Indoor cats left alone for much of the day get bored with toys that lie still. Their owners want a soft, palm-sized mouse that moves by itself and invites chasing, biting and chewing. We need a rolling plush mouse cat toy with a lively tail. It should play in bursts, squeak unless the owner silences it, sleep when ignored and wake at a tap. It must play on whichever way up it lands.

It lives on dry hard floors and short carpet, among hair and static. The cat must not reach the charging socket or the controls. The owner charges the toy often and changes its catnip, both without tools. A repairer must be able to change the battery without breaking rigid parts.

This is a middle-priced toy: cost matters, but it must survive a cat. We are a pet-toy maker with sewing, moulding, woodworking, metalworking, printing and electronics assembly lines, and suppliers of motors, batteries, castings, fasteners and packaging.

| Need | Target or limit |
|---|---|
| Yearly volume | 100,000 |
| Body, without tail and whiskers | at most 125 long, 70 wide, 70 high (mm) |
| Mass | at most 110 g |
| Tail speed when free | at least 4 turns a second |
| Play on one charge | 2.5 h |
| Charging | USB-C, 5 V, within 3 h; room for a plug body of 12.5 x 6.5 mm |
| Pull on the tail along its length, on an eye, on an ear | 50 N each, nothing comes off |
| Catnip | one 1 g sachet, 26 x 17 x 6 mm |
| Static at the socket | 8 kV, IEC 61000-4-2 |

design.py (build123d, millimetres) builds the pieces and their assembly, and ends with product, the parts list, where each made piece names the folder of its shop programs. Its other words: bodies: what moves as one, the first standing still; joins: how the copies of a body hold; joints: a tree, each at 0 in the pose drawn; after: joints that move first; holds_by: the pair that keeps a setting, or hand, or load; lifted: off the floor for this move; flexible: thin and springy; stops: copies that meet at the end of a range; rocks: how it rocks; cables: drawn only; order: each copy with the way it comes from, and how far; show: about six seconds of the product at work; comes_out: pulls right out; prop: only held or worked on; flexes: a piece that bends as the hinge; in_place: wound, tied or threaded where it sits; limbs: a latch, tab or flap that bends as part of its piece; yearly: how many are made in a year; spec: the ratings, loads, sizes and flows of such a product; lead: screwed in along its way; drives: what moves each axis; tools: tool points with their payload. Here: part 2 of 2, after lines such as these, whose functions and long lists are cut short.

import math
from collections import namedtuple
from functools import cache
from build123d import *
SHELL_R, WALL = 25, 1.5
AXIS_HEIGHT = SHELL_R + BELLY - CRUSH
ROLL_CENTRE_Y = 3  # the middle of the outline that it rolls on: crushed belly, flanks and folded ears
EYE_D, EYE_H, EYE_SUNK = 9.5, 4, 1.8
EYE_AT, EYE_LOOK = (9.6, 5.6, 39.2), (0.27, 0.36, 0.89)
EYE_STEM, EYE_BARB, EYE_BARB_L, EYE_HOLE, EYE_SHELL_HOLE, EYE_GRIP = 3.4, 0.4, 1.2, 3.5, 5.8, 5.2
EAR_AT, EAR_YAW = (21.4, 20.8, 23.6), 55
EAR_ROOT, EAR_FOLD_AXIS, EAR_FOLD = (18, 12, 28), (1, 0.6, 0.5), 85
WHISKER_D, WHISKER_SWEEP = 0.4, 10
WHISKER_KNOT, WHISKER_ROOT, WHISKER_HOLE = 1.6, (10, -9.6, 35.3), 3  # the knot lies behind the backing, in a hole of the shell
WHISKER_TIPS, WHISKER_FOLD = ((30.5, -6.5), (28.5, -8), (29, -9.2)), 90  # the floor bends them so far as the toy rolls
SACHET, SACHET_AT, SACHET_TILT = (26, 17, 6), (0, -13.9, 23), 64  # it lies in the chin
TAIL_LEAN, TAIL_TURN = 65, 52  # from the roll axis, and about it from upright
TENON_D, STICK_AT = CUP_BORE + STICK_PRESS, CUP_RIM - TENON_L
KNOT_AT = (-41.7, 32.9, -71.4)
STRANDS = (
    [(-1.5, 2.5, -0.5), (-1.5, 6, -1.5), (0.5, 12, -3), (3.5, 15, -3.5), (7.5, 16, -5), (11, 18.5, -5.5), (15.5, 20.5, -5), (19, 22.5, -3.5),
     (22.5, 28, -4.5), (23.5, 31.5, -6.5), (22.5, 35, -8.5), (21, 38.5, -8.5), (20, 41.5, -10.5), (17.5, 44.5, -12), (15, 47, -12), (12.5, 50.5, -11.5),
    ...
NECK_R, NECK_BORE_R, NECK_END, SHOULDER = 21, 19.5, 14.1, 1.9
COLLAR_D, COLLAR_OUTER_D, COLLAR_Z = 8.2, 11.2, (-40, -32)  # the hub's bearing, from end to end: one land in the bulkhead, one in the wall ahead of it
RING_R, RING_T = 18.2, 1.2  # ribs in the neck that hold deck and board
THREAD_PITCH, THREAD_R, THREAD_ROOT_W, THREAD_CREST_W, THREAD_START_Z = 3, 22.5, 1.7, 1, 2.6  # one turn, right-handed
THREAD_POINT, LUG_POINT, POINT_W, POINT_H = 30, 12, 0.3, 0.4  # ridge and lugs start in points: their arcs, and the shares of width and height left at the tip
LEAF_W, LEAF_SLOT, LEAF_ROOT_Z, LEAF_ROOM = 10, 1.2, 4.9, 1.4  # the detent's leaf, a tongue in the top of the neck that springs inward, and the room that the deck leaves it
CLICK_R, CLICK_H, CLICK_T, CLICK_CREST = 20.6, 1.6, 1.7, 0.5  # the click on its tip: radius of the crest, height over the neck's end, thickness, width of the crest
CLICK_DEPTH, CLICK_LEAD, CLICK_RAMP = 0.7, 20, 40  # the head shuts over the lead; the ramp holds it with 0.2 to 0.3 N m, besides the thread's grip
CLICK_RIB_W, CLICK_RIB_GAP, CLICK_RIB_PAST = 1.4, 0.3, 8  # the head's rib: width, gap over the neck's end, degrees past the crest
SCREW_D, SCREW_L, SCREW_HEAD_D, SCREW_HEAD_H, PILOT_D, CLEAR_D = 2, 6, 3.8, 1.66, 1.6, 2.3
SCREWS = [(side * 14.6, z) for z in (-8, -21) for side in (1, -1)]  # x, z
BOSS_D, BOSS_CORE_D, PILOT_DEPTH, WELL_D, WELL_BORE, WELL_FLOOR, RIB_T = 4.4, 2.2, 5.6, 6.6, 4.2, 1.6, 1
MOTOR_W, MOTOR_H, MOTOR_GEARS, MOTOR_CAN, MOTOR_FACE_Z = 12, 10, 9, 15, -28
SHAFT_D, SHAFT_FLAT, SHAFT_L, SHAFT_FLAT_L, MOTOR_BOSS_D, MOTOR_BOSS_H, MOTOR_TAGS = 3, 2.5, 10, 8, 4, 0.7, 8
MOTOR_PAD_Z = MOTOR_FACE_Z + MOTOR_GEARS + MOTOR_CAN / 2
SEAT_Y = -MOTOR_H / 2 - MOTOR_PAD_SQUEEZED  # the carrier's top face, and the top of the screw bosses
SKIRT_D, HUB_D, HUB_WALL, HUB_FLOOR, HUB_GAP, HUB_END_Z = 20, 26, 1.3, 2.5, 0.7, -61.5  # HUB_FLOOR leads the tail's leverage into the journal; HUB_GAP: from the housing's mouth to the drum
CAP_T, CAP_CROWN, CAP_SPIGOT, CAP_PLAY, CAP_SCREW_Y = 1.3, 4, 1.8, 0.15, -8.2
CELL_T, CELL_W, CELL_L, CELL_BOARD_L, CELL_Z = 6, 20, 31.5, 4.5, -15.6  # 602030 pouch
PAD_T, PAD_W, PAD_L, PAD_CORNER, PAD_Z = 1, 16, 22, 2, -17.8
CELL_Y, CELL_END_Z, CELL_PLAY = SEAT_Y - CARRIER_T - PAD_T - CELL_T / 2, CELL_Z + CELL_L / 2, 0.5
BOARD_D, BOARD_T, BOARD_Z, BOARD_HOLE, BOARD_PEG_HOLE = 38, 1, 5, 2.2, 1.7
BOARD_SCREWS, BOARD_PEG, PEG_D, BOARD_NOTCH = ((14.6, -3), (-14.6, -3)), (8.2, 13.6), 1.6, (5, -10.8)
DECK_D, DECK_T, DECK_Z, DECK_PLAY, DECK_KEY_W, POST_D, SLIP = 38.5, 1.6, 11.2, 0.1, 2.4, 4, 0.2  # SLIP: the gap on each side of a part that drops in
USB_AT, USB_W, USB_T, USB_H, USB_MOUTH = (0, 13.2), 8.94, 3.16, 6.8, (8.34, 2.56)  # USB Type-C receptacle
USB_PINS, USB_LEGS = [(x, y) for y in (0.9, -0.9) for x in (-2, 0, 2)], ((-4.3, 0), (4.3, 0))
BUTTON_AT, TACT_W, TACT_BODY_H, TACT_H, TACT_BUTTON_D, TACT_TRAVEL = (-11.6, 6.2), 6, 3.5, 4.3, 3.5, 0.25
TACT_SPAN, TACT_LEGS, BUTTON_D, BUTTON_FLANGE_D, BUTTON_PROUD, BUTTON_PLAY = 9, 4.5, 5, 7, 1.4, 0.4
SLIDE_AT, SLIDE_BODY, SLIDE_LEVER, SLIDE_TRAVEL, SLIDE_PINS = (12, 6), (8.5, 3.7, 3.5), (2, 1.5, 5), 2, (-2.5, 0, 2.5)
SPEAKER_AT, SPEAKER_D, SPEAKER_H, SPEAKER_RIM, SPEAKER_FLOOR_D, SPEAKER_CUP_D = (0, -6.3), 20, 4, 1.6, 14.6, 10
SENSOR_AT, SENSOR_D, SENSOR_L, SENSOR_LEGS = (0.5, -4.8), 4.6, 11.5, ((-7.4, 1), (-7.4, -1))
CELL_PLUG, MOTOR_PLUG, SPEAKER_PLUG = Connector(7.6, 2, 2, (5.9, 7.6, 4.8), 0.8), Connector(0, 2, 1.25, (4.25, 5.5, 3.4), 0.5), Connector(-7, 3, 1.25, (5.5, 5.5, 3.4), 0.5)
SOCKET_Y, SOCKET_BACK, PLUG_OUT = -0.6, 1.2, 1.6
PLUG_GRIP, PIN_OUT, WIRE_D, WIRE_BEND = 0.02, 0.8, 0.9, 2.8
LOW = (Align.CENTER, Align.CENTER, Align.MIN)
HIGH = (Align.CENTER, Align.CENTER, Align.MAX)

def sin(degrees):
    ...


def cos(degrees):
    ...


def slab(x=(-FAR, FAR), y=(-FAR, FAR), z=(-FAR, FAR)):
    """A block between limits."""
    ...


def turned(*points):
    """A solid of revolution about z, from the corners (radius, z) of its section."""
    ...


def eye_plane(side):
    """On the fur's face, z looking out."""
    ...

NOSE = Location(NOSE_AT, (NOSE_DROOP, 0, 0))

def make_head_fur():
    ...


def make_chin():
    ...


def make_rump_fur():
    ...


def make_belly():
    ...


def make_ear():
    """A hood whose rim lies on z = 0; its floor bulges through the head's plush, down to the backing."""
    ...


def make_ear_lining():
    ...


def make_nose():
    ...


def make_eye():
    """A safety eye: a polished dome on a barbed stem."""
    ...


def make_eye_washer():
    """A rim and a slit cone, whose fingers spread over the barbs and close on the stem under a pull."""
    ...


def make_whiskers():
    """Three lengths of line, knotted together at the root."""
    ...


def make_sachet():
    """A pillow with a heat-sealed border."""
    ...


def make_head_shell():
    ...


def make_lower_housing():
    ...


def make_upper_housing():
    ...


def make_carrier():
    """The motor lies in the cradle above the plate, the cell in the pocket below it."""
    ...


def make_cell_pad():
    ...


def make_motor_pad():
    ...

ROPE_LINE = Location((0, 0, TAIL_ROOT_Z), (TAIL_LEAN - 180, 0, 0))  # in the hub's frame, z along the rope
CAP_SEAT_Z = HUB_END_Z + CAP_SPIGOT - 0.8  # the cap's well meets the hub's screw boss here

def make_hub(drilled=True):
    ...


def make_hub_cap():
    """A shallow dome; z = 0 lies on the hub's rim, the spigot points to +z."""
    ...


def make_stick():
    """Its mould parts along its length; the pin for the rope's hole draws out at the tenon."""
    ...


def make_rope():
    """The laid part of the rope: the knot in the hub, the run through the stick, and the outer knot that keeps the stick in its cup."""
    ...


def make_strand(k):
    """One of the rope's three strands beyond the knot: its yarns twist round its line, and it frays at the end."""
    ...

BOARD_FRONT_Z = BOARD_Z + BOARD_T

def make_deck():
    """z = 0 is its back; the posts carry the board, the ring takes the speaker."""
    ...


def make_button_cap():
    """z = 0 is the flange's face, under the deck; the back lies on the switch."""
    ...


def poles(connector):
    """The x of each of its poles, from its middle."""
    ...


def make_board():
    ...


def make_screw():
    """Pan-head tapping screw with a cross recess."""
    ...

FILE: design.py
def make_motor():
    end = -MOTOR_GEARS - MOTOR_CAN
    with BuildPart() as motor:
        Box(MOTOR_W, MOTOR_H, 1.5, align=HIGH)  # front plate
        with Locations((0, 0, 1 - MOTOR_GEARS)):
            Box(MOTOR_W, MOTOR_H, 1, align=HIGH)
        with Locations((MOTOR_W / 2 - 1.1, 1.1 - MOTOR_H / 2, -0.5), (1.1 - MOTOR_W / 2, MOTOR_H / 2 - 1.1, -0.5)):
            Cylinder(1, MOTOR_GEARS - 1, align=HIGH)  # posts between the plates
        with Locations((-1.8, -1.8, 0.8 - MOTOR_GEARS)):
            Cylinder(2.9, 3.2, align=LOW)  # a middle gear
        Cylinder(MOTOR_BOSS_D / 2, MOTOR_BOSS_H, align=LOW)
        Cylinder(SHAFT_D / 2 + 0.03, 4, mode=Mode.SUBTRACT)
        with Locations((-4.5, 0, 0), (4.5, 0, 0)):
            Cylinder(0.8, 4, mode=Mode.SUBTRACT)
        with BuildSketch(Plane.XY.offset(-MOTOR_GEARS)):
            Circle(MOTOR_W / 2)
            Rectangle(MOTOR_W + 1, MOTOR_H, mode=Mode.INTERSECT)
        extrude(amount=-MOTOR_CAN)
        with Locations((0, 0, end)):
            Cylinder(2.5, 1, align=HIGH)  # rear bearing
        with Locations((-MOTOR_TAGS / 2, 0, end), (MOTOR_TAGS / 2, 0, end)):
            Box(0.4, 1.8, 3, align=HIGH)  # solder tags
    return motor.part


def make_motor_shaft():
    with BuildPart() as shaft:
        with Locations((0, 0, -4.5)):
            Cylinder(SHAFT_D / 2, SHAFT_L + 4.5, align=LOW)
        with Locations((0, SHAFT_FLAT - SHAFT_D / 2, SHAFT_L - SHAFT_FLAT_L)):
            Box(SHAFT_D, SHAFT_D, SHAFT_L, align=(Align.CENTER, Align.MIN, Align.MIN), mode=Mode.SUBTRACT)
        with BuildSketch(Plane.XY.offset(-4.5)):
            Circle(3.3)
            with PolarLocations(3.5, 22):
                Rectangle(0.9, 0.5)  # teeth of the last gear
        extrude(amount=2.8)
    return shaft.part


def make_cell():
    """Centred, with its length along z and its protection board at +z."""
    with BuildPart() as cell:
        with Locations((0, 0, -CELL_BOARD_L / 2)):
            Box(CELL_W, CELL_T, CELL_L - CELL_BOARD_L)
        fillet(cell.edges().filter_by(Axis.Z), 0.3 * CELL_T)
        fillet(cell.faces().sort_by(Axis.Z)[0].edges(), 0.12 * CELL_T)
    return cell.part


def make_cell_protection():
    with BuildPart() as board:
        with Locations((0, 0, CELL_L / 2)):
            Box(CELL_W - 1.5, 3.6, CELL_BOARD_L, align=HIGH)
        fillet(board.faces().sort_by(Axis.Z)[-1].edges(), 0.5)
    return board.part


SPEAKER_TAG = (1, -(SPEAKER_FLOOR_D + SPEAKER_CUP_D) / 4, -3.1)


def make_speaker():
    """Basket, magnet and tag strip; z = 0 is the face of its rim."""
    rim, mouth, floor = SPEAKER_D / 2, SPEAKER_D / 2 - SPEAKER_RIM, SPEAKER_FLOOR_D / 2
    with BuildPart() as basket:
        add(turned((0, -2), (floor, -2), (mouth - 0.8, -0.5), (mouth, -0.5), (mouth, 0), (rim, 0), (rim, -1), (mouth - 0.3, -1), (floor + 0.4, -2.5), (0, -2.5)))
        with PolarLocations(-SPEAKER_TAG[1], 6):
            Hole(0.8)
        with Locations((0, 0, -SPEAKER_H)):
            Cylinder(SPEAKER_CUP_D / 2, SPEAKER_H - 2, align=LOW)
        fillet(basket.edges().group_by(Axis.Z)[0], 0.5)
        with Locations((0, *SPEAKER_TAG[1:])):
            Box(3.8, 1.7, 0.6, align=LOW)
    return basket.part


def make_speaker_cone():
    mouth = SPEAKER_D / 2 - SPEAKER_RIM
    line = [(mouth - 0.02, -0.5), (mouth - 0.8, -0.5), (mouth - 1.5, -0.35), (mouth - 2.2, -0.5), (3.6, -1.4), (1.8, -0.7), (0, -0.5)]
    with BuildPart() as cone:
        add(turned(*line, *[(r, z + 0.25) for r, z in reversed(line)]))
    return cone.part


def make_usb_socket():
    """USB Type-C receptacle, upright, power contacts only; z = 0 is the board's face."""
    with BuildPart() as socket:
        with BuildSketch():
            SlotOverall(USB_W, USB_T)
        extrude(amount=USB_H)
        with BuildSketch(Plane.XY.offset(USB_H)):
            SlotOverall(*USB_MOUTH)
        extrude(amount=-6.2, mode=Mode.SUBTRACT)
        Box(6.7, 0.7, USB_H - 1.1, align=LOW)  # tongue
        with Locations(*USB_PINS):
            Box(0.3, 0.2, BOARD_T + 0.3, align=HIGH)
        with Locations(*USB_LEGS):
            Box(0.3, 0.8, BOARD_T + 0.3, align=HIGH)
    return socket.part


def make_tact_switch():
    side, tip = TACT_W / 2, TACT_SPAN / 2
    leg = [(side - 0.3, 1), (side - 0.3, 1.3), (side + 0.7, 1.3), (side + 0.7, 0.3), (tip, 0.3), (tip, 0), (side + 0.4, 0), (side + 0.4, 1)]
    with BuildPart() as body:
        Box(TACT_W, TACT_W, TACT_BODY_H - 0.4, align=LOW)
        with Locations((0, 0, TACT_BODY_H)):
            Box(TACT_W - 0.3, TACT_W - 0.3, 0.4, align=HIGH)  # the steel cover
            with GridLocations(0.76 * TACT_W, 0.76 * TACT_W, 2, 2):
                Cylinder(0.07 * TACT_W, 0.2, align=LOW)  # the pegs that rivet it on
            Cylinder(TACT_BUTTON_D / 2 + 0.1, 2.6, mode=Mode.SUBTRACT)
        for y in (-TACT_LEGS / 2, TACT_LEGS / 2):
            with BuildSketch(Plane.XZ.offset(y)):
                with BuildLine():
                    Polyline(*leg, close=True)
                make_face()
                mirror(about=Plane.YZ)
            extrude(amount=0.35, both=True)
    return body.part


def make_tact_plunger():
    with BuildPart() as plunger:
        with Locations((0, 0, TACT_H)):
            Cylinder(TACT_BUTTON_D / 2, TACT_H - TACT_BODY_H + 0.8, align=HIGH)
        chamfer(plunger.edges().group_by(Axis.Z)[-1], 0.15)
    return plunger.part


def make_slide_switch():
    long, wide, high = SLIDE_BODY
    with BuildPart() as body:
        Box(long - 0.4, wide - 0.4, high, align=LOW)  # base
        with Locations((0, 0, high)):
            Box(long, wide, high - 0.8, align=HIGH)  # steel frame folded round it
            Box(SLIDE_LEVER[0] + SLIDE_TRAVEL + 0.2, SLIDE_LEVER[1] + 0.2, 2, mode=Mode.SUBTRACT)
        with Locations(*[(x, 0, -1.2) for x in SLIDE_PINS]):
            Box(0.6, 0.4, 4)
    return body.part


def make_slide_lever():
    long, wide, high = SLIDE_LEVER
    with BuildPart() as lever:
        with Locations((-SLIDE_TRAVEL / 2, 0, SLIDE_BODY[2] - 0.95)):
            Box(long, wide, high + 0.95, align=LOW)
    return lever.part


def make_sensor():
    """A spring in a can that closes at a knock; it lies on the board's back, z = 0."""
    with BuildPart() as sensor:
        with Locations((0, 0, -SENSOR_D / 2)):
            Cylinder(SENSOR_D / 2, SENSOR_L, rotation=(0, 90, 0))
        for x, y in SENSOR_LEGS:
            add(slab((x - 0.2, 0), (y - 0.2, y + 0.2), (-SENSOR_D / 2 - 0.2, -SENSOR_D / 2 + 0.2)))
            add(slab((x - 0.2, x + 0.2), (y - 0.2, y + 0.2), (-SENSOR_D / 2, BOARD_T + PIN_OUT)))
    return sensor.part


def plug_form(connector, play=0):
    """The nose of a plug, with its key."""
    wide, long, high = connector.size
    y, half, skin = (0.7, long - SOCKET_BACK), wide / 2 - 0.5 + play, 0.6 - play
    return slab((-half, half), y, (skin - high, -skin)) + slab((-0.5 - play, 0.5 + play), y, (-high, -high / 2))


def make_socket(connector=MOTOR_PLUG):
    """Side-entry socket on the board's back, z = 0, open upward."""
    wide, long, high = connector.size
    with BuildPart() as socket:
        add(slab((-wide / 2, wide / 2), (-SOCKET_BACK, long - SOCKET_BACK), (-high, 0)))
        add(plug_form(connector, -PLUG_GRIP), mode=Mode.SUBTRACT)
        with GridLocations(connector.pitch, 0, connector.poles, 1):
            Box(0.6 * connector.hole, 0.6 * connector.hole, BOARD_T + PIN_OUT, align=LOW)
    return socket.part


def make_plug(connector=MOTOR_PLUG):
    wide, long, high = connector.size
    with BuildPart() as plug:
        add(plug_form(connector))
        add(slab((-wide / 2, wide / 2), (long - SOCKET_BACK, long - SOCKET_BACK + PLUG_OUT), (0.2 - high, -0.4)))
    return plug.part


# ---------------------------------------------------------------- Places

TOY = Location((0, 0, AXIS_HEIGHT), (90, 0, 0))
HUB = TOY * Rot(0, 0, TAIL_TURN)
MOTOR = Location((0, 0, MOTOR_FACE_Z), (0, 180, 0))
EARS = [TOY * Location((side * EAR_AT[0], *EAR_AT[1:]), (0, 180 + side * EAR_YAW, 0)) for side in (1, -1)]
EYES = [TOY * eye_plane(side).location * Pos(0, 0, -EYE_SUNK) for side in (1, -1)]
TUFTS = [TOY * Location((side * WHISKER_ROOT[0], *WHISKER_ROOT[1:]), (0, 90 - side * (90 - WHISKER_SWEEP), 0)) for side in (1, -1)]
TACT_SWITCH, SLIDE_SWITCH = (TOY * Location((*at, BOARD_FRONT_Z), (0, 0, 90)) for at in (BUTTON_AT, SLIDE_AT))
CELL_SOCKET, MOTOR_SOCKET, SPEAKER_SOCKET = (TOY * Pos(connector.x, SOCKET_Y, BOARD_Z) for connector in (CELL_PLUG, MOTOR_PLUG, SPEAKER_PLUG))

if __name__ == "__main__":
    screw, pad, motor_pad = make_screw(), make_cell_pad(), make_motor_pad()
    hood, lining, eye, washer, whiskers = make_ear(), make_ear_lining(), make_eye(), make_eye_washer(), make_whiskers()
    assembly = Compound(children=[
        TOY * make_lower_housing(),  # Lower housing-1
        TOY * make_upper_housing(),  # Upper housing-1
        TOY * make_carrier(),  # Carrier-1
        *[TOY * Location((x, SEAT_Y + WELL_FLOOR, z), (-90, 0, 0)) * screw for x, z in SCREWS],  # Screw
        TOY * MOTOR * make_motor(),  # Gear motor-1
        HUB * MOTOR * make_motor_shaft(),  # Motor shaft-1
        *[TOY * Location((0, side * -SEAT_Y, MOTOR_PAD_Z), (90 * side, 0, 0)) * motor_pad for side in (-1, 1)],  # Motor pad
        TOY * Pos(0, CELL_Y, CELL_Z) * make_cell(),  # Cell-1
        TOY * Pos(0, CELL_Y, CELL_Z) * make_cell_protection(),  # Cell protection-1
        *[TOY * Location((0, CELL_Y + side * CELL_T / 2, PAD_Z), (-90 * side, 0, 0)) * pad for side in (1, -1)],  # Cell pad
        TOY * Pos(0, 0, DECK_Z) * make_deck(),  # Deck-1
        TOY * Pos(*BUTTON_AT, DECK_Z) * make_button_cap(),  # Button cap-1
        TOY * Pos(*SPEAKER_AT, DECK_Z) * make_speaker(),  # Speaker-1
        TOY * Pos(*SPEAKER_AT, DECK_Z) * make_speaker_cone(),  # Speaker cone-1
        TOY * Pos(0, 0, BOARD_Z) * make_board(),  # Board-1
        *[TOY * Location((x, y, BOARD_Z), (180, 0, 0)) * screw for x, y in BOARD_SCREWS],  # Screw
        TOY * Pos(*USB_AT, BOARD_FRONT_Z) * make_usb_socket(),  # USB socket-1
        TACT_SWITCH * make_tact_switch(),  # Power switch-1
        TACT_SWITCH * make_tact_plunger(),  # Power switch plunger-1
        SLIDE_SWITCH * make_slide_switch(),  # Sound switch-1
        SLIDE_SWITCH * make_slide_lever(),  # Sound switch lever-1
        TOY * Pos(*SENSOR_AT, BOARD_Z) * make_sensor(),  # Vibration sensor-1
        MOTOR_SOCKET * make_socket(),  # Socket-1
        MOTOR_SOCKET * make_plug(),  # Plug-1
        CELL_SOCKET * make_socket(CELL_PLUG),  # Cell socket-1
        CELL_SOCKET * make_plug(CELL_PLUG),  # Cell plug-1
        SPEAKER_SOCKET * make_socket(SPEAKER_PLUG),  # Speaker socket-1
        SPEAKER_SOCKET * make_plug(SPEAKER_PLUG),  # Speaker plug-1
        HUB * make_hub(),  # Hub-1
        HUB * Pos(0, 0, HUB_END_Z) * make_hub_cap(),  # Hub cap-1
        HUB * Location((0, CAP_SCREW_Y, CAP_SEAT_Z - CAP_T), (180, 0, 0)) * screw,  # Screw-7
        HUB * ROPE_LINE * Pos(0, 0, STICK_AT) * make_stick(),  # Chew stick-1
        TOY * make_rope(),  # Rope-1
        TOY * Pos(KNOT_AT) * make_strand(0),  # Long strand-1
        TOY * Pos(KNOT_AT) * make_strand(1),  # Middle strand-1
        TOY * Pos(KNOT_AT) * make_strand(2),  # Outer strand-1
        TOY * make_rump_fur(),  # Rump fur-1
        TOY * make_belly(),  # Belly panel-1
        TOY * make_head_shell(),  # Head shell-1
        TOY * make_head_fur(),  # Head fur-1
        TOY * make_chin(),  # Chin panel-1
        *[place * hood for place in EARS],  # Ear
        *[place * lining for place in EARS],  # Ear lining
        *[place * eye for place in EYES],  # Eye
        *[place * Pos(0, 0, -EYE_GRIP) * washer for place in EYES],  # Eye washer
        TOY * NOSE * make_nose(),  # Nose-1
        *[place * whiskers for place in TUFTS],  # Whiskers
        TOY * Location(SACHET_AT, (SACHET_TILT, 0, 0)) * make_sachet(),  # Catnip sachet-1
    ])


def spot(*p):
    """A point of the toy's frame, on the floor."""
    return [round(v, 3) for v in (TOY * Pos(*p)).position]


def way(*v):
    """A direction of the toy's frame, on the floor."""
    return [round(c, 4) for c in (Rot(90, 0, 0) * Pos(*v)).position]


def wire(colour, *corners):
    """A lead in the rump: straight runs between its corners, joined by bends of WIRE_BEND."""
    p = [Vector(c) for c in corners]
    runs = [(b - a).normalized() for a, b in zip(p, p[1:])]
    stops = [(p[0], runs[0])]
    for corner, before, after in zip(p[1:], runs, runs[1:]):
        lead = WIRE_BEND * math.tan(math.radians(before.get_angle(after) / 2))
        stops += [(corner - before * lead, before), (corner + after * lead, after)]
    stops.append((p[-1], runs[-1]))
    stops = [s for s, last in zip(stops, [None] + stops) if not last or (s[0] - last[0]).length > 0.3]
    return {"d": WIRE_D, "finish": f"{colour} pvc", "through": [["rump", spot(*at), way(*to)] for at, to in stops]}


def into(connector, side, top):
    """The last corner and the end of a lead that comes down from the height top into an outer pole of a plug."""
    _, long, high = connector.size
    x, z = connector.x + side * poles(connector)[0], BOARD_Z - high / 2
    return (x, top, z), (x, SOCKET_Y + long - SOCKET_BACK + PLUG_OUT, z)


def roll(angles, tail, seconds=1.9):
    return [{"move": {"rock": -to, "tail drive": tail + to, **{name: fold if name in BENT[to] else 0 for name, fold in FOLDS.items()}},
             "seconds": round(seconds * abs(to - start) / 360, 2), "steady": True} for start, to in zip(angles, angles[1:])]


def copies(name, *numbers):
    return [f"{name}-{n}" for n in numbers]


UP, DOWN, AHEAD, BEHIND = way(0, 1, 0), way(0, -1, 0), way(0, 0, 1), way(0, 0, -1)
ALONG_ROPE = way(-sin(TAIL_TURN) * sin(TAIL_LEAN), cos(TAIL_TURN) * sin(TAIL_LEAN), -cos(TAIL_LEAN))
LOOKS = [way(side * EYE_LOOK[0], *EYE_LOOK[1:]) for side in (1, -1)]
EAR_WAYS = [way(side * sin(EAR_YAW), 0, cos(EAR_YAW)) for side in (1, -1)]
TAG_Z = MOTOR_FACE_Z + MOTOR_GEARS + MOTOR_CAN + 2
VOICE_Y, VOICE_Z = SPEAKER_AT[1] + SPEAKER_TAG[1], DECK_Z + SPEAKER_TAG[2]
LEAF_BEND = round(math.degrees(CLICK_DEPTH / (NECK_END + CLICK_RIB_GAP - LEAF_ROOT_Z)), 1)
SOCKETS, PLUGS = ["Socket-1", "Cell socket-1", "Speaker socket-1"], ["Plug-1", "Cell plug-1", "Speaker plug-1"]
SIDES = (("left", 1, 1), ("right", 2, -1))  # name, number of the copy, sign of x
FOLDS = {f"{name} {part}": fold for name, _, _ in SIDES for part, fold in (("whiskers", WHISKER_FOLD), ("ear", EAR_FOLD))}
BENT = {0: [], 20: ["left whiskers"], 95: ["left whiskers"], 130: ["left ear"], 180: ["left ear", "right ear"], 230: ["right ear"], 265: ["right whiskers"], 340: ["right whiskers"], 360: []}
TAIL_STRANDS = ["Long strand-1", "Middle strand-1", "Outer strand-1"]
BROWN, HEMP = "#8f5a28 plush", {"bought": "hemp rope 6 mm, three strands", "material": "fabric", "finish": "#e3c6a2 hemp"}
GEAR_MOTOR = "micro metal gear motor N20, 3 V, 300 rpm, 50:1"
CELL = "lithium polymer pouch cell 602030, 3.7 V, 300 mAh, with protection board and leads"
SPEAKER = "small loudspeaker 20 x 4, 8 ohm, 0.5 W"
TACT = "tactile switch 6 x 6 x 4.3, surface mount, 1.6 N"
SLIDE = "slide switch SPDT, 8.5 x 3.7, 2 mm travel, lever 5"
EYE = "safety eye 9.5 mm with lock washer"

product = {
    "name": "Rolling plush mouse cat toy",
    "yearly": 100000,
    "pieces": {
        "Lower housing": {"folder": "lower_housing", "material": "ABS", "finish": "#ece8e0 plastic"},
        "Upper housing": {"folder": "upper_housing", "material": "ABS", "finish": "#ece8e0 plastic"},
        "Carrier": {"folder": "carrier", "material": "ABS", "finish": "#ece8e0 plastic"},
        "Deck": {"folder": "deck", "material": "ABS", "finish": "#ece8e0 plastic"},
        "Head shell": {"folder": "head_shell", "material": "ABS", "finish": "#ece8e0 plastic"},
        "Hub": {"folder": "hub", "material": "acetal (POM)", "finish": "#8a5a30 plastic"},

        "Hub cap": {"folder": "hub_cap", "material": "acetal (POM)", "finish": "#8a5a30 plastic"},
        "Button cap": {"folder": "button_cap", "material": "silicone", "finish": "#f0b020 rubber"},
        "Cell pad": {"folder": "cell_pad", "material": "foam", "finish": "black foam"},
        "Motor pad": {"folder": "motor_pad", "material": "foam", "finish": "black foam"},
        "Board": {"folder": "board", "material": "FR4", "finish": "green"},
        "Chew stick": {"folder": "chew_stick", "material": "PA6", "finish": "#c49a62 plastic"},
        "Rump fur": {"folder": "rump_fur", "material": "fabric", "finish": BROWN},
        "Head fur": {"folder": "head_fur", "material": "fabric", "finish": BROWN},
        "Belly panel": {"folder": "belly_panel", "material": "fabric", "finish": "#f6f3ec plush"},
        "Chin panel": {"folder": "chin_panel", "material": "fabric", "finish": "#f6f3ec plush"},
        "Ear": {"folder": "ear", "material": "fabric", "finish": BROWN},
        "Ear lining": {"folder": "ear_lining", "material": "fabric", "finish": "#e8b4b8 plush"},
        "Nose": {"folder": "nose", "material": "felt", "finish": "#eba39c felt"},
        "Eye": {"bought": EYE, "material": "ABS", "finish": "gloss black plastic", "grams": 0.28},
        "Eye washer": {"bought": EYE, "material": "PA6", "finish": "white plastic", "grams": 0.12},
        "Whiskers": {"bought": "nylon monofilament 0.4 mm, three lengths knotted", "material": "PA6", "finish": "#e6ddd0 plastic", "grams": 0.02, "flexible": True},
        "Rope": {**HEMP, "grams": 2.4},
        "Long strand": {**HEMP, "grams": 0.5},  # the rope and its three unlaid strands are one length
        "Middle strand": {**HEMP, "grams": 0.4},
        "Outer strand": {**HEMP, "grams": 0.4},
        "Catnip sachet": {"bought": "catnip sachet 1 g", "material": "fabric", "finish": "#cfd2b0 fabric", "grams": 1, "prop": True},
        "Screw": {"bought": f"TAPPING {SCREW_D}x{SCREW_L}"},
        "Gear motor": {"bought": GEAR_MOTOR, "material": "steel", "finish": "zinc steel", "grams": 8.5},
        "Motor shaft": {"bought": GEAR_MOTOR, "material": "steel", "finish": "steel", "grams": 1.5},
        "Cell": {"bought": CELL, "material": "foil pouch, lithium polymer", "finish": "silver foil", "grams": 7.2},
        "Cell protection": {"bought": CELL, "material": "circuit board under polyimide tape", "finish": "yellow tape", "grams": 0.5},
        "Speaker": {"bought": SPEAKER, "material": "zinc steel", "finish": "zinc steel", "grams": 2.4},
        "Speaker cone": {"bought": SPEAKER, "material": "polyester film", "finish": "black", "grams": 0.08, "flexible": True},
        "USB socket": {"bought": "USB-C socket, upright, 6 pins, 5 V 3 A", "material": "stainless steel 304", "finish": "steel", "grams": 0.6},
        "Power switch": {"bought": TACT, "material": "pa6", "finish": "black plastic", "grams": 0.25},
        "Power switch plunger": {"bought": TACT, "material": "pom", "finish": "grey plastic", "grams": 0.03},
        "Sound switch": {"bought": SLIDE, "material": "zinc steel", "finish": "zinc steel", "grams": 0.24},
        "Sound switch lever": {"bought": SLIDE, "material": "pom", "finish": "black plastic", "grams": 0.04},
        "Vibration sensor": {"bought": "spring vibration switch SW-18010P, 12 V 20 mA", "material": "brass C260", "finish": "black plastic", "grams": 0.3},
        "Socket": {"bought": "wire-to-board socket 1.25 mm, 2 poles, side entry, keyed, 1 A", "material": "PA6", "finish": "#efe6cf plastic", "grams": 0.07},
        "Plug": {"bought": "crimp plug 1.25 mm, 2 poles, keyed, 1 A", "material": "PA6", "finish": "white plastic", "grams": 0.05},
        "Cell socket": {"bought": "wire-to-board socket 2 mm, 2 poles, side entry, keyed, 2 A", "material": "PA6", "finish": "#efe6cf plastic", "grams": 0.17},
        "Cell plug": {"bought": "crimp plug 2 mm, 2 poles, keyed, 2 A", "material": "PA6", "finish": "white plastic", "grams": 0.12},
        "Speaker socket": {"bought": "wire-to-board socket 1.25 mm, 3 poles, side entry, keyed, 1 A", "material": "PA6", "finish": "#efe6cf plastic", "grams": 0.09},
        "Speaker plug": {"bought": "crimp plug 1.25 mm, 3 poles, keyed, 1 A", "material": "PA6", "finish": "white plastic", "grams": 0.06},
    },
    "bodies": {
        "rump": [],
        "tail": ["Motor shaft-1", "Hub-1", "Hub cap-1", "Screw-7", "Chew stick-1", "Rope-1"],
        "rope end": TAIL_STRANDS,
        "head": ["Head shell-1", "Head fur-1", "Chin panel-1", "Nose-1", "Catnip sachet-1", *[f"{name}-{n}" for name in ("Eye", "Eye washer") for n in (1, 2)]],
        "left ear": ["Ear-1", "Ear lining-1"],
        "right ear": ["Ear-2", "Ear lining-2"],
        "left tuft": ["Whiskers-1"],
        "right tuft": ["Whiskers-2"],
        "button": ["Button cap-1", "Power switch plunger-1"],  # the cap only lies on the plunger, caught by its flange
        "sound lever": ["Sound switch lever-1"],
    },
    "joins": [
        ["Chew stick-1", "Hub-1", "press"],  # the rope's two knots take a pull
        ["Motor pad-1", "Carrier-1", "glue"], ["Motor pad-2", "Gear motor-1", "glue"],
        ["Cell pad-1", "Carrier-1", "glue"], ["Cell pad-1", "Cell-1", "glue"], ["Cell pad-2", "Cell-1", "glue"],
        ["Speaker-1", "Deck-1", "glue"],
        *[[part, "Board-1", "solder"] for part in ("USB socket-1", "Power switch-1", "Sound switch-1", "Vibration sensor-1", *SOCKETS)],
        *[[plug, socket, "press"] for plug, socket in zip(PLUGS, SOCKETS)],  # each plug's friction lock
        # The rump's plush is glued at its hems only, so that it peels back from the four screws
        ["Rump fur-1", "Upper housing-1", "glue"], ["Rump fur-1", "Lower housing-1", "glue"], ["Belly panel-1", "Lower housing-1", "glue"], ["Belly panel-1", "Rump fur-1", "sew"],
        ["Head fur-1", "Head shell-1", "glue"], ["Chin panel-1", "Head shell-1", "glue"], ["Chin panel-1", "Head fur-1", "sew"], ["Nose-1", "Head fur-1", "sew"],
        ["Nose-1", "Chin panel-1", "sew"],
        ["Catnip sachet-1", "Head shell-1", "rests"],  # it tumbles about in the head as the toy rolls
        *[join for n in (1, 2) for join in ([f"Eye washer-{n}", f"Eye-{n}", "snap"], [f"Ear-{n}", "Head fur-1", "sew"], [f"Ear lining-{n}", f"Ear-{n}", "sew"], [f"Whiskers-{n}", "Chin panel-1", "sew"])],
    ],
    "joints": [
        {"name": "tail drive", "type": "hinge", "on": "rump", "moves": "tail", "at": spot(0, 0, COLLAR_Z[0]), "axis": AHEAD},
        {"name": "tail flex", "type": "hinge", "on": "tail", "moves": "rope end", "at": spot(*(Vector(KNOT_AT) + STRANDS[0][0])), "axis": way(-1, 0, 0), "range": [-60, 100], "flexes": "Long strand-1"},
        {"name": "head", "type": "screw", "on": "rump", "moves": "head", "at": spot(0, 0, 0), "axis": AHEAD, "pitch": THREAD_PITCH, "range": [0, 360 + THREAD_POINT],
         "comes_out": True, "lifted": True, "holds_by": ["Upper housing-1", "Head shell-1"], "after": {"detent": LEAF_BEND}},
        *[{"name": f"{name} whiskers", "type": "hinge", "on": "head", "moves": f"{name} tuft", "at": spot(side * WHISKER_ROOT[0], *WHISKER_ROOT[1:]), "axis": way(0, -side, 0),
           "range": [0, WHISKER_FOLD], "flexes": f"Whiskers-{n}"} for name, n, side in SIDES],
        *[{"name": f"{name} ear", "type": "hinge", "on": "head", "moves": f"{name} ear", "at": spot(side * EAR_ROOT[0], *EAR_ROOT[1:]),
           "axis": way(*(side * Vector(side * EAR_FOLD_AXIS[0], *EAR_FOLD_AXIS[1:]).normalized())), "range": [0, EAR_FOLD], "flexes": f"Ear-{n}"} for name, n, side in SIDES],
        {"name": "button", "type": "slide", "on": "rump", "moves": "button", "at": spot(*BUTTON_AT, DECK_Z), "axis": BEHIND, "range": [0, TACT_TRAVEL]},
        {"name": "sound", "type": "slide", "on": "rump", "moves": "sound lever", "at": spot(*SLIDE_AT, DECK_Z), "axis": UP, "range": [0, SLIDE_TRAVEL],
         "holds_by": ["Sound switch-1", "Sound switch lever-1"]},
    ],
    "limbs": [{"name": "detent", "of": "Upper housing-1", "box": [[-(LEAF_W + LEAF_SLOT) / 2, RING_R, LEAF_ROOT_Z], [(LEAF_W + LEAF_SLOT) / 2, SHELL_R, NECK_END + 2 * CLICK_H]],
               "at": spot(0, (NECK_R + NECK_BORE_R) / 2, LEAF_ROOT_Z), "axis": way(1, 0, 0), "range": [0, LEAF_BEND]}],
    "stops": [{"joint": "head", "at": 0, "between": ["Head shell-1", "Upper housing-1"]}],
    # At 3.7 V the motor runs 370 rpm; the driver's limit of 0.5 A gives 28 mN m at the hub.
    "drives": [{"joint": "tail drive", "by": ["Gear motor-1", "Motor shaft-1"], "rated": 0.01, "peak": 0.028, "speed": 2220, "brake": False}],
    "tools": [{"on": "Outer strand-1", "at": spot(*(Vector(KNOT_AT) + STRANDS[2][-1])), "payload_kg": 0}],  # the tail's tip, which the cat chases; it carries nothing
    "rocks": {"axis": AHEAD, "centre": spot(0, ROLL_CENTRE_Y, 0), "range": [-360, 360]},
    # Rails: VBUS, 5 V 0.18 A, from the USB-C socket to the charger. VBAT, 3.7 V, 0.1 A mean and 0.85 A peak, from the protected cell through the cell socket, 2 A.
    # TVS array D4, beside the USB-C socket, clamps VBUS, CC1 and CC2 against the static that the plush gathers.
    # Gear motor: driver U4, which limits it to 0.5 A by itself, and resettable fuse F1, through the two-pole socket, 1 A.
    # Speaker: sound chip U3, Q1 and R13, through the speaker socket, 1 A. Leads are 28 AWG.
    # Power button, sound switch and vibration sensor are soldered to the board and read by U2, which stops the motor at the button, a stall, a low cell or the charger.
    # Without U2, the button shuts the driver down through D3 while it is pressed, and F1 ends a lasting stall.
    # A drop of glue relieves each lead where it is soldered to motor or speaker, and beds the vibration sensor; none is drawn
    "cables": [
        wire("red", (-1.5, CELL_Y, CELL_END_Z), (-1.5, CELL_Y, 3), (12, -7.6, 2.6), (14.3, 10.4, 2.4), *into(CELL_PLUG, 1, 10.4)),
        wire("black", (1.5, CELL_Y, CELL_END_Z), (1.5, CELL_Y, 3), (10, -11.6, 2.7), (16, -3, 2.4), (15.2, 11.6, 2.4), *into(CELL_PLUG, -1, 11.6)),
        *[wire(colour, (side * MOTOR_TAGS / 2, 0.9, TAG_Z), (side * MOTOR_TAGS / 2, 13, TAG_Z), *into(MOTOR_PLUG, side, 13)) for side, colour in ((1, "red"), (-1, "blue"))],
        wire("yellow", (-SPEAKER_TAG[0], VOICE_Y, VOICE_Z), (-SPEAKER_TAG[0], VOICE_Y, 2.6), (-12, -9.5, 2.6), (-14.2, 9.8, 2.6), *into(SPEAKER_PLUG, -1, 9.8)),
        wire("yellow", (SPEAKER_TAG[0], VOICE_Y, VOICE_Z), (SPEAKER_TAG[0], VOICE_Y, 2.6), (-10.5, -13.5, 2.6), (-15.8, -3, 2.4), (-15.2, 11, 2.6), *into(SPEAKER_PLUG, 1, 11)),
    ],
    "order": [
        {"group": "populated board", "steps": [
            {"put": ["Board-1"]},
            {"put": ["USB socket-1"], "from": AHEAD, "travel": 10},
            {"put": ["Power switch-1", "Power switch plunger-1"], "from": AHEAD, "travel": 10},
            {"put": ["Sound switch-1", "Sound switch lever-1"], "from": AHEAD, "travel": 10},
            {"put": ["Vibration sensor-1", *SOCKETS], "from": BEHIND, "travel": 10},
        ]},
        {"group": "controls", "steps": [
            {"put": ["Deck-1"]},
            {"put": ["Button cap-1"], "from": BEHIND, "travel": 15},
            {"put": ["Speaker-1", "Speaker cone-1"], "from": BEHIND, "travel": 15},
            {"put": ["@populated board"], "from": BEHIND, "travel": 20},
            {"put": copies("Screw", 5, 6), "from": BEHIND, "travel": 15},
            {"put": ["Speaker plug-1"], "from": UP, "travel": 20},
        ]},
        {"group": "drive", "steps": [
            {"put": ["Hub-1"]},
            {"put": ["Chew stick-1"], "from": ALONG_ROPE, "travel": 20},
            {"put": ["Rope-1", *TAIL_STRANDS], "in_place": "tied"},
            {"put": ["Hub cap-1"], "from": BEHIND, "travel": 10},
            {"put": ["Screw-7"], "from": BEHIND, "travel": 15},
            {"put": ["Gear motor-1", "Motor shaft-1"], "from": AHEAD, "travel": 15},
        ]},
        {"group": "cell and carrier", "steps": [
            {"put": ["Carrier-1"]},
            {"put": ["Cell pad-1"], "from": DOWN, "travel": 10},
            {"put": ["Cell-1", "Cell protection-1"], "from": DOWN, "travel": 10},
            {"put": ["Cell pad-2"], "from": DOWN, "travel": 10},
            {"put": ["Motor pad-1"], "from": UP, "travel": 15},
        ]},
        {"group": "head", "steps": [
            {"put": ["Head shell-1"]},
            {"put": ["Head fur-1"], "from": AHEAD, "travel": 45},  # fur, chin panel, ears and nose are sewn together before they go on
            {"put": ["Chin panel-1"], "from": DOWN, "travel": 25},
            *[step for n, look, out in zip((1, 2), LOOKS, EAR_WAYS) for step in (
                {"put": [f"Eye-{n}"], "from": look, "travel": 15},
                {"put": [f"Eye washer-{n}"], "from": [-c for c in look], "travel": 45},
                {"put": [f"Ear-{n}"], "from": UP, "travel": 25},
                {"put": [f"Ear lining-{n}"], "from": out, "travel": 15},
                {"put": [f"Whiskers-{n}"], "in_place": "threaded"})],
            {"put": ["Nose-1"], "from": AHEAD, "travel": 10},
            {"put": ["Catnip sachet-1"], "from": BEHIND, "travel": 30},
        ]},
        {"put": ["Lower housing-1"]},
        {"put": ["@cell and carrier"], "from": UP, "travel": 30},
        {"put": ["@drive"], "from": UP, "travel": 30},
        {"put": ["@controls"], "from": UP, "travel": 30},
        {"put": ["Motor pad-2", "Plug-1", "Cell plug-1"], "from": UP, "travel": 20},
        {"put": ["Upper housing-1"], "from": UP, "travel": 35},
        {"put": copies("Screw", 1, 2, 3, 4), "from": UP, "travel": 35},
        {"put": ["@head"], "from": AHEAD, "travel": 20, "lead": THREAD_PITCH, "at": spot(0, 0, 0)},
        # The rump's cover is glued on with the head screwed tight, so that the white panels lie in line
        {"put": ["Rump fur-1"], "from": UP, "travel": 45},  # fur and belly panel are sewn into a sleeve first, and drawn on over the tail
        {"put": ["Belly panel-1"], "from": DOWN, "travel": 20},
    ],
    "show": [
        {"move": {"tail drive": 60, "tail flex": 30}, "seconds": 0.7},
        *roll(sorted(BENT), 60),
        {"move": {"tail drive": 198, "tail flex": 95}, "seconds": 0.8},
        *roll(sorted(BENT, reverse=True), 198 - 360),
        {"move": {"tail drive": 0, "tail flex": 0}, "seconds": 0.9},
    ],
    "spec": {"grams": 93, "volts": 3.7, "run_hours": 2.5,
             "loads": [{"on": "Rope-1", "newtons": 50, "way": ALONG_ROPE}, {"on": "Eye-1", "newtons": 50, "way": LOOKS[0]}, {"on": "Ear-1", "newtons": 50, "way": UP}]},
}
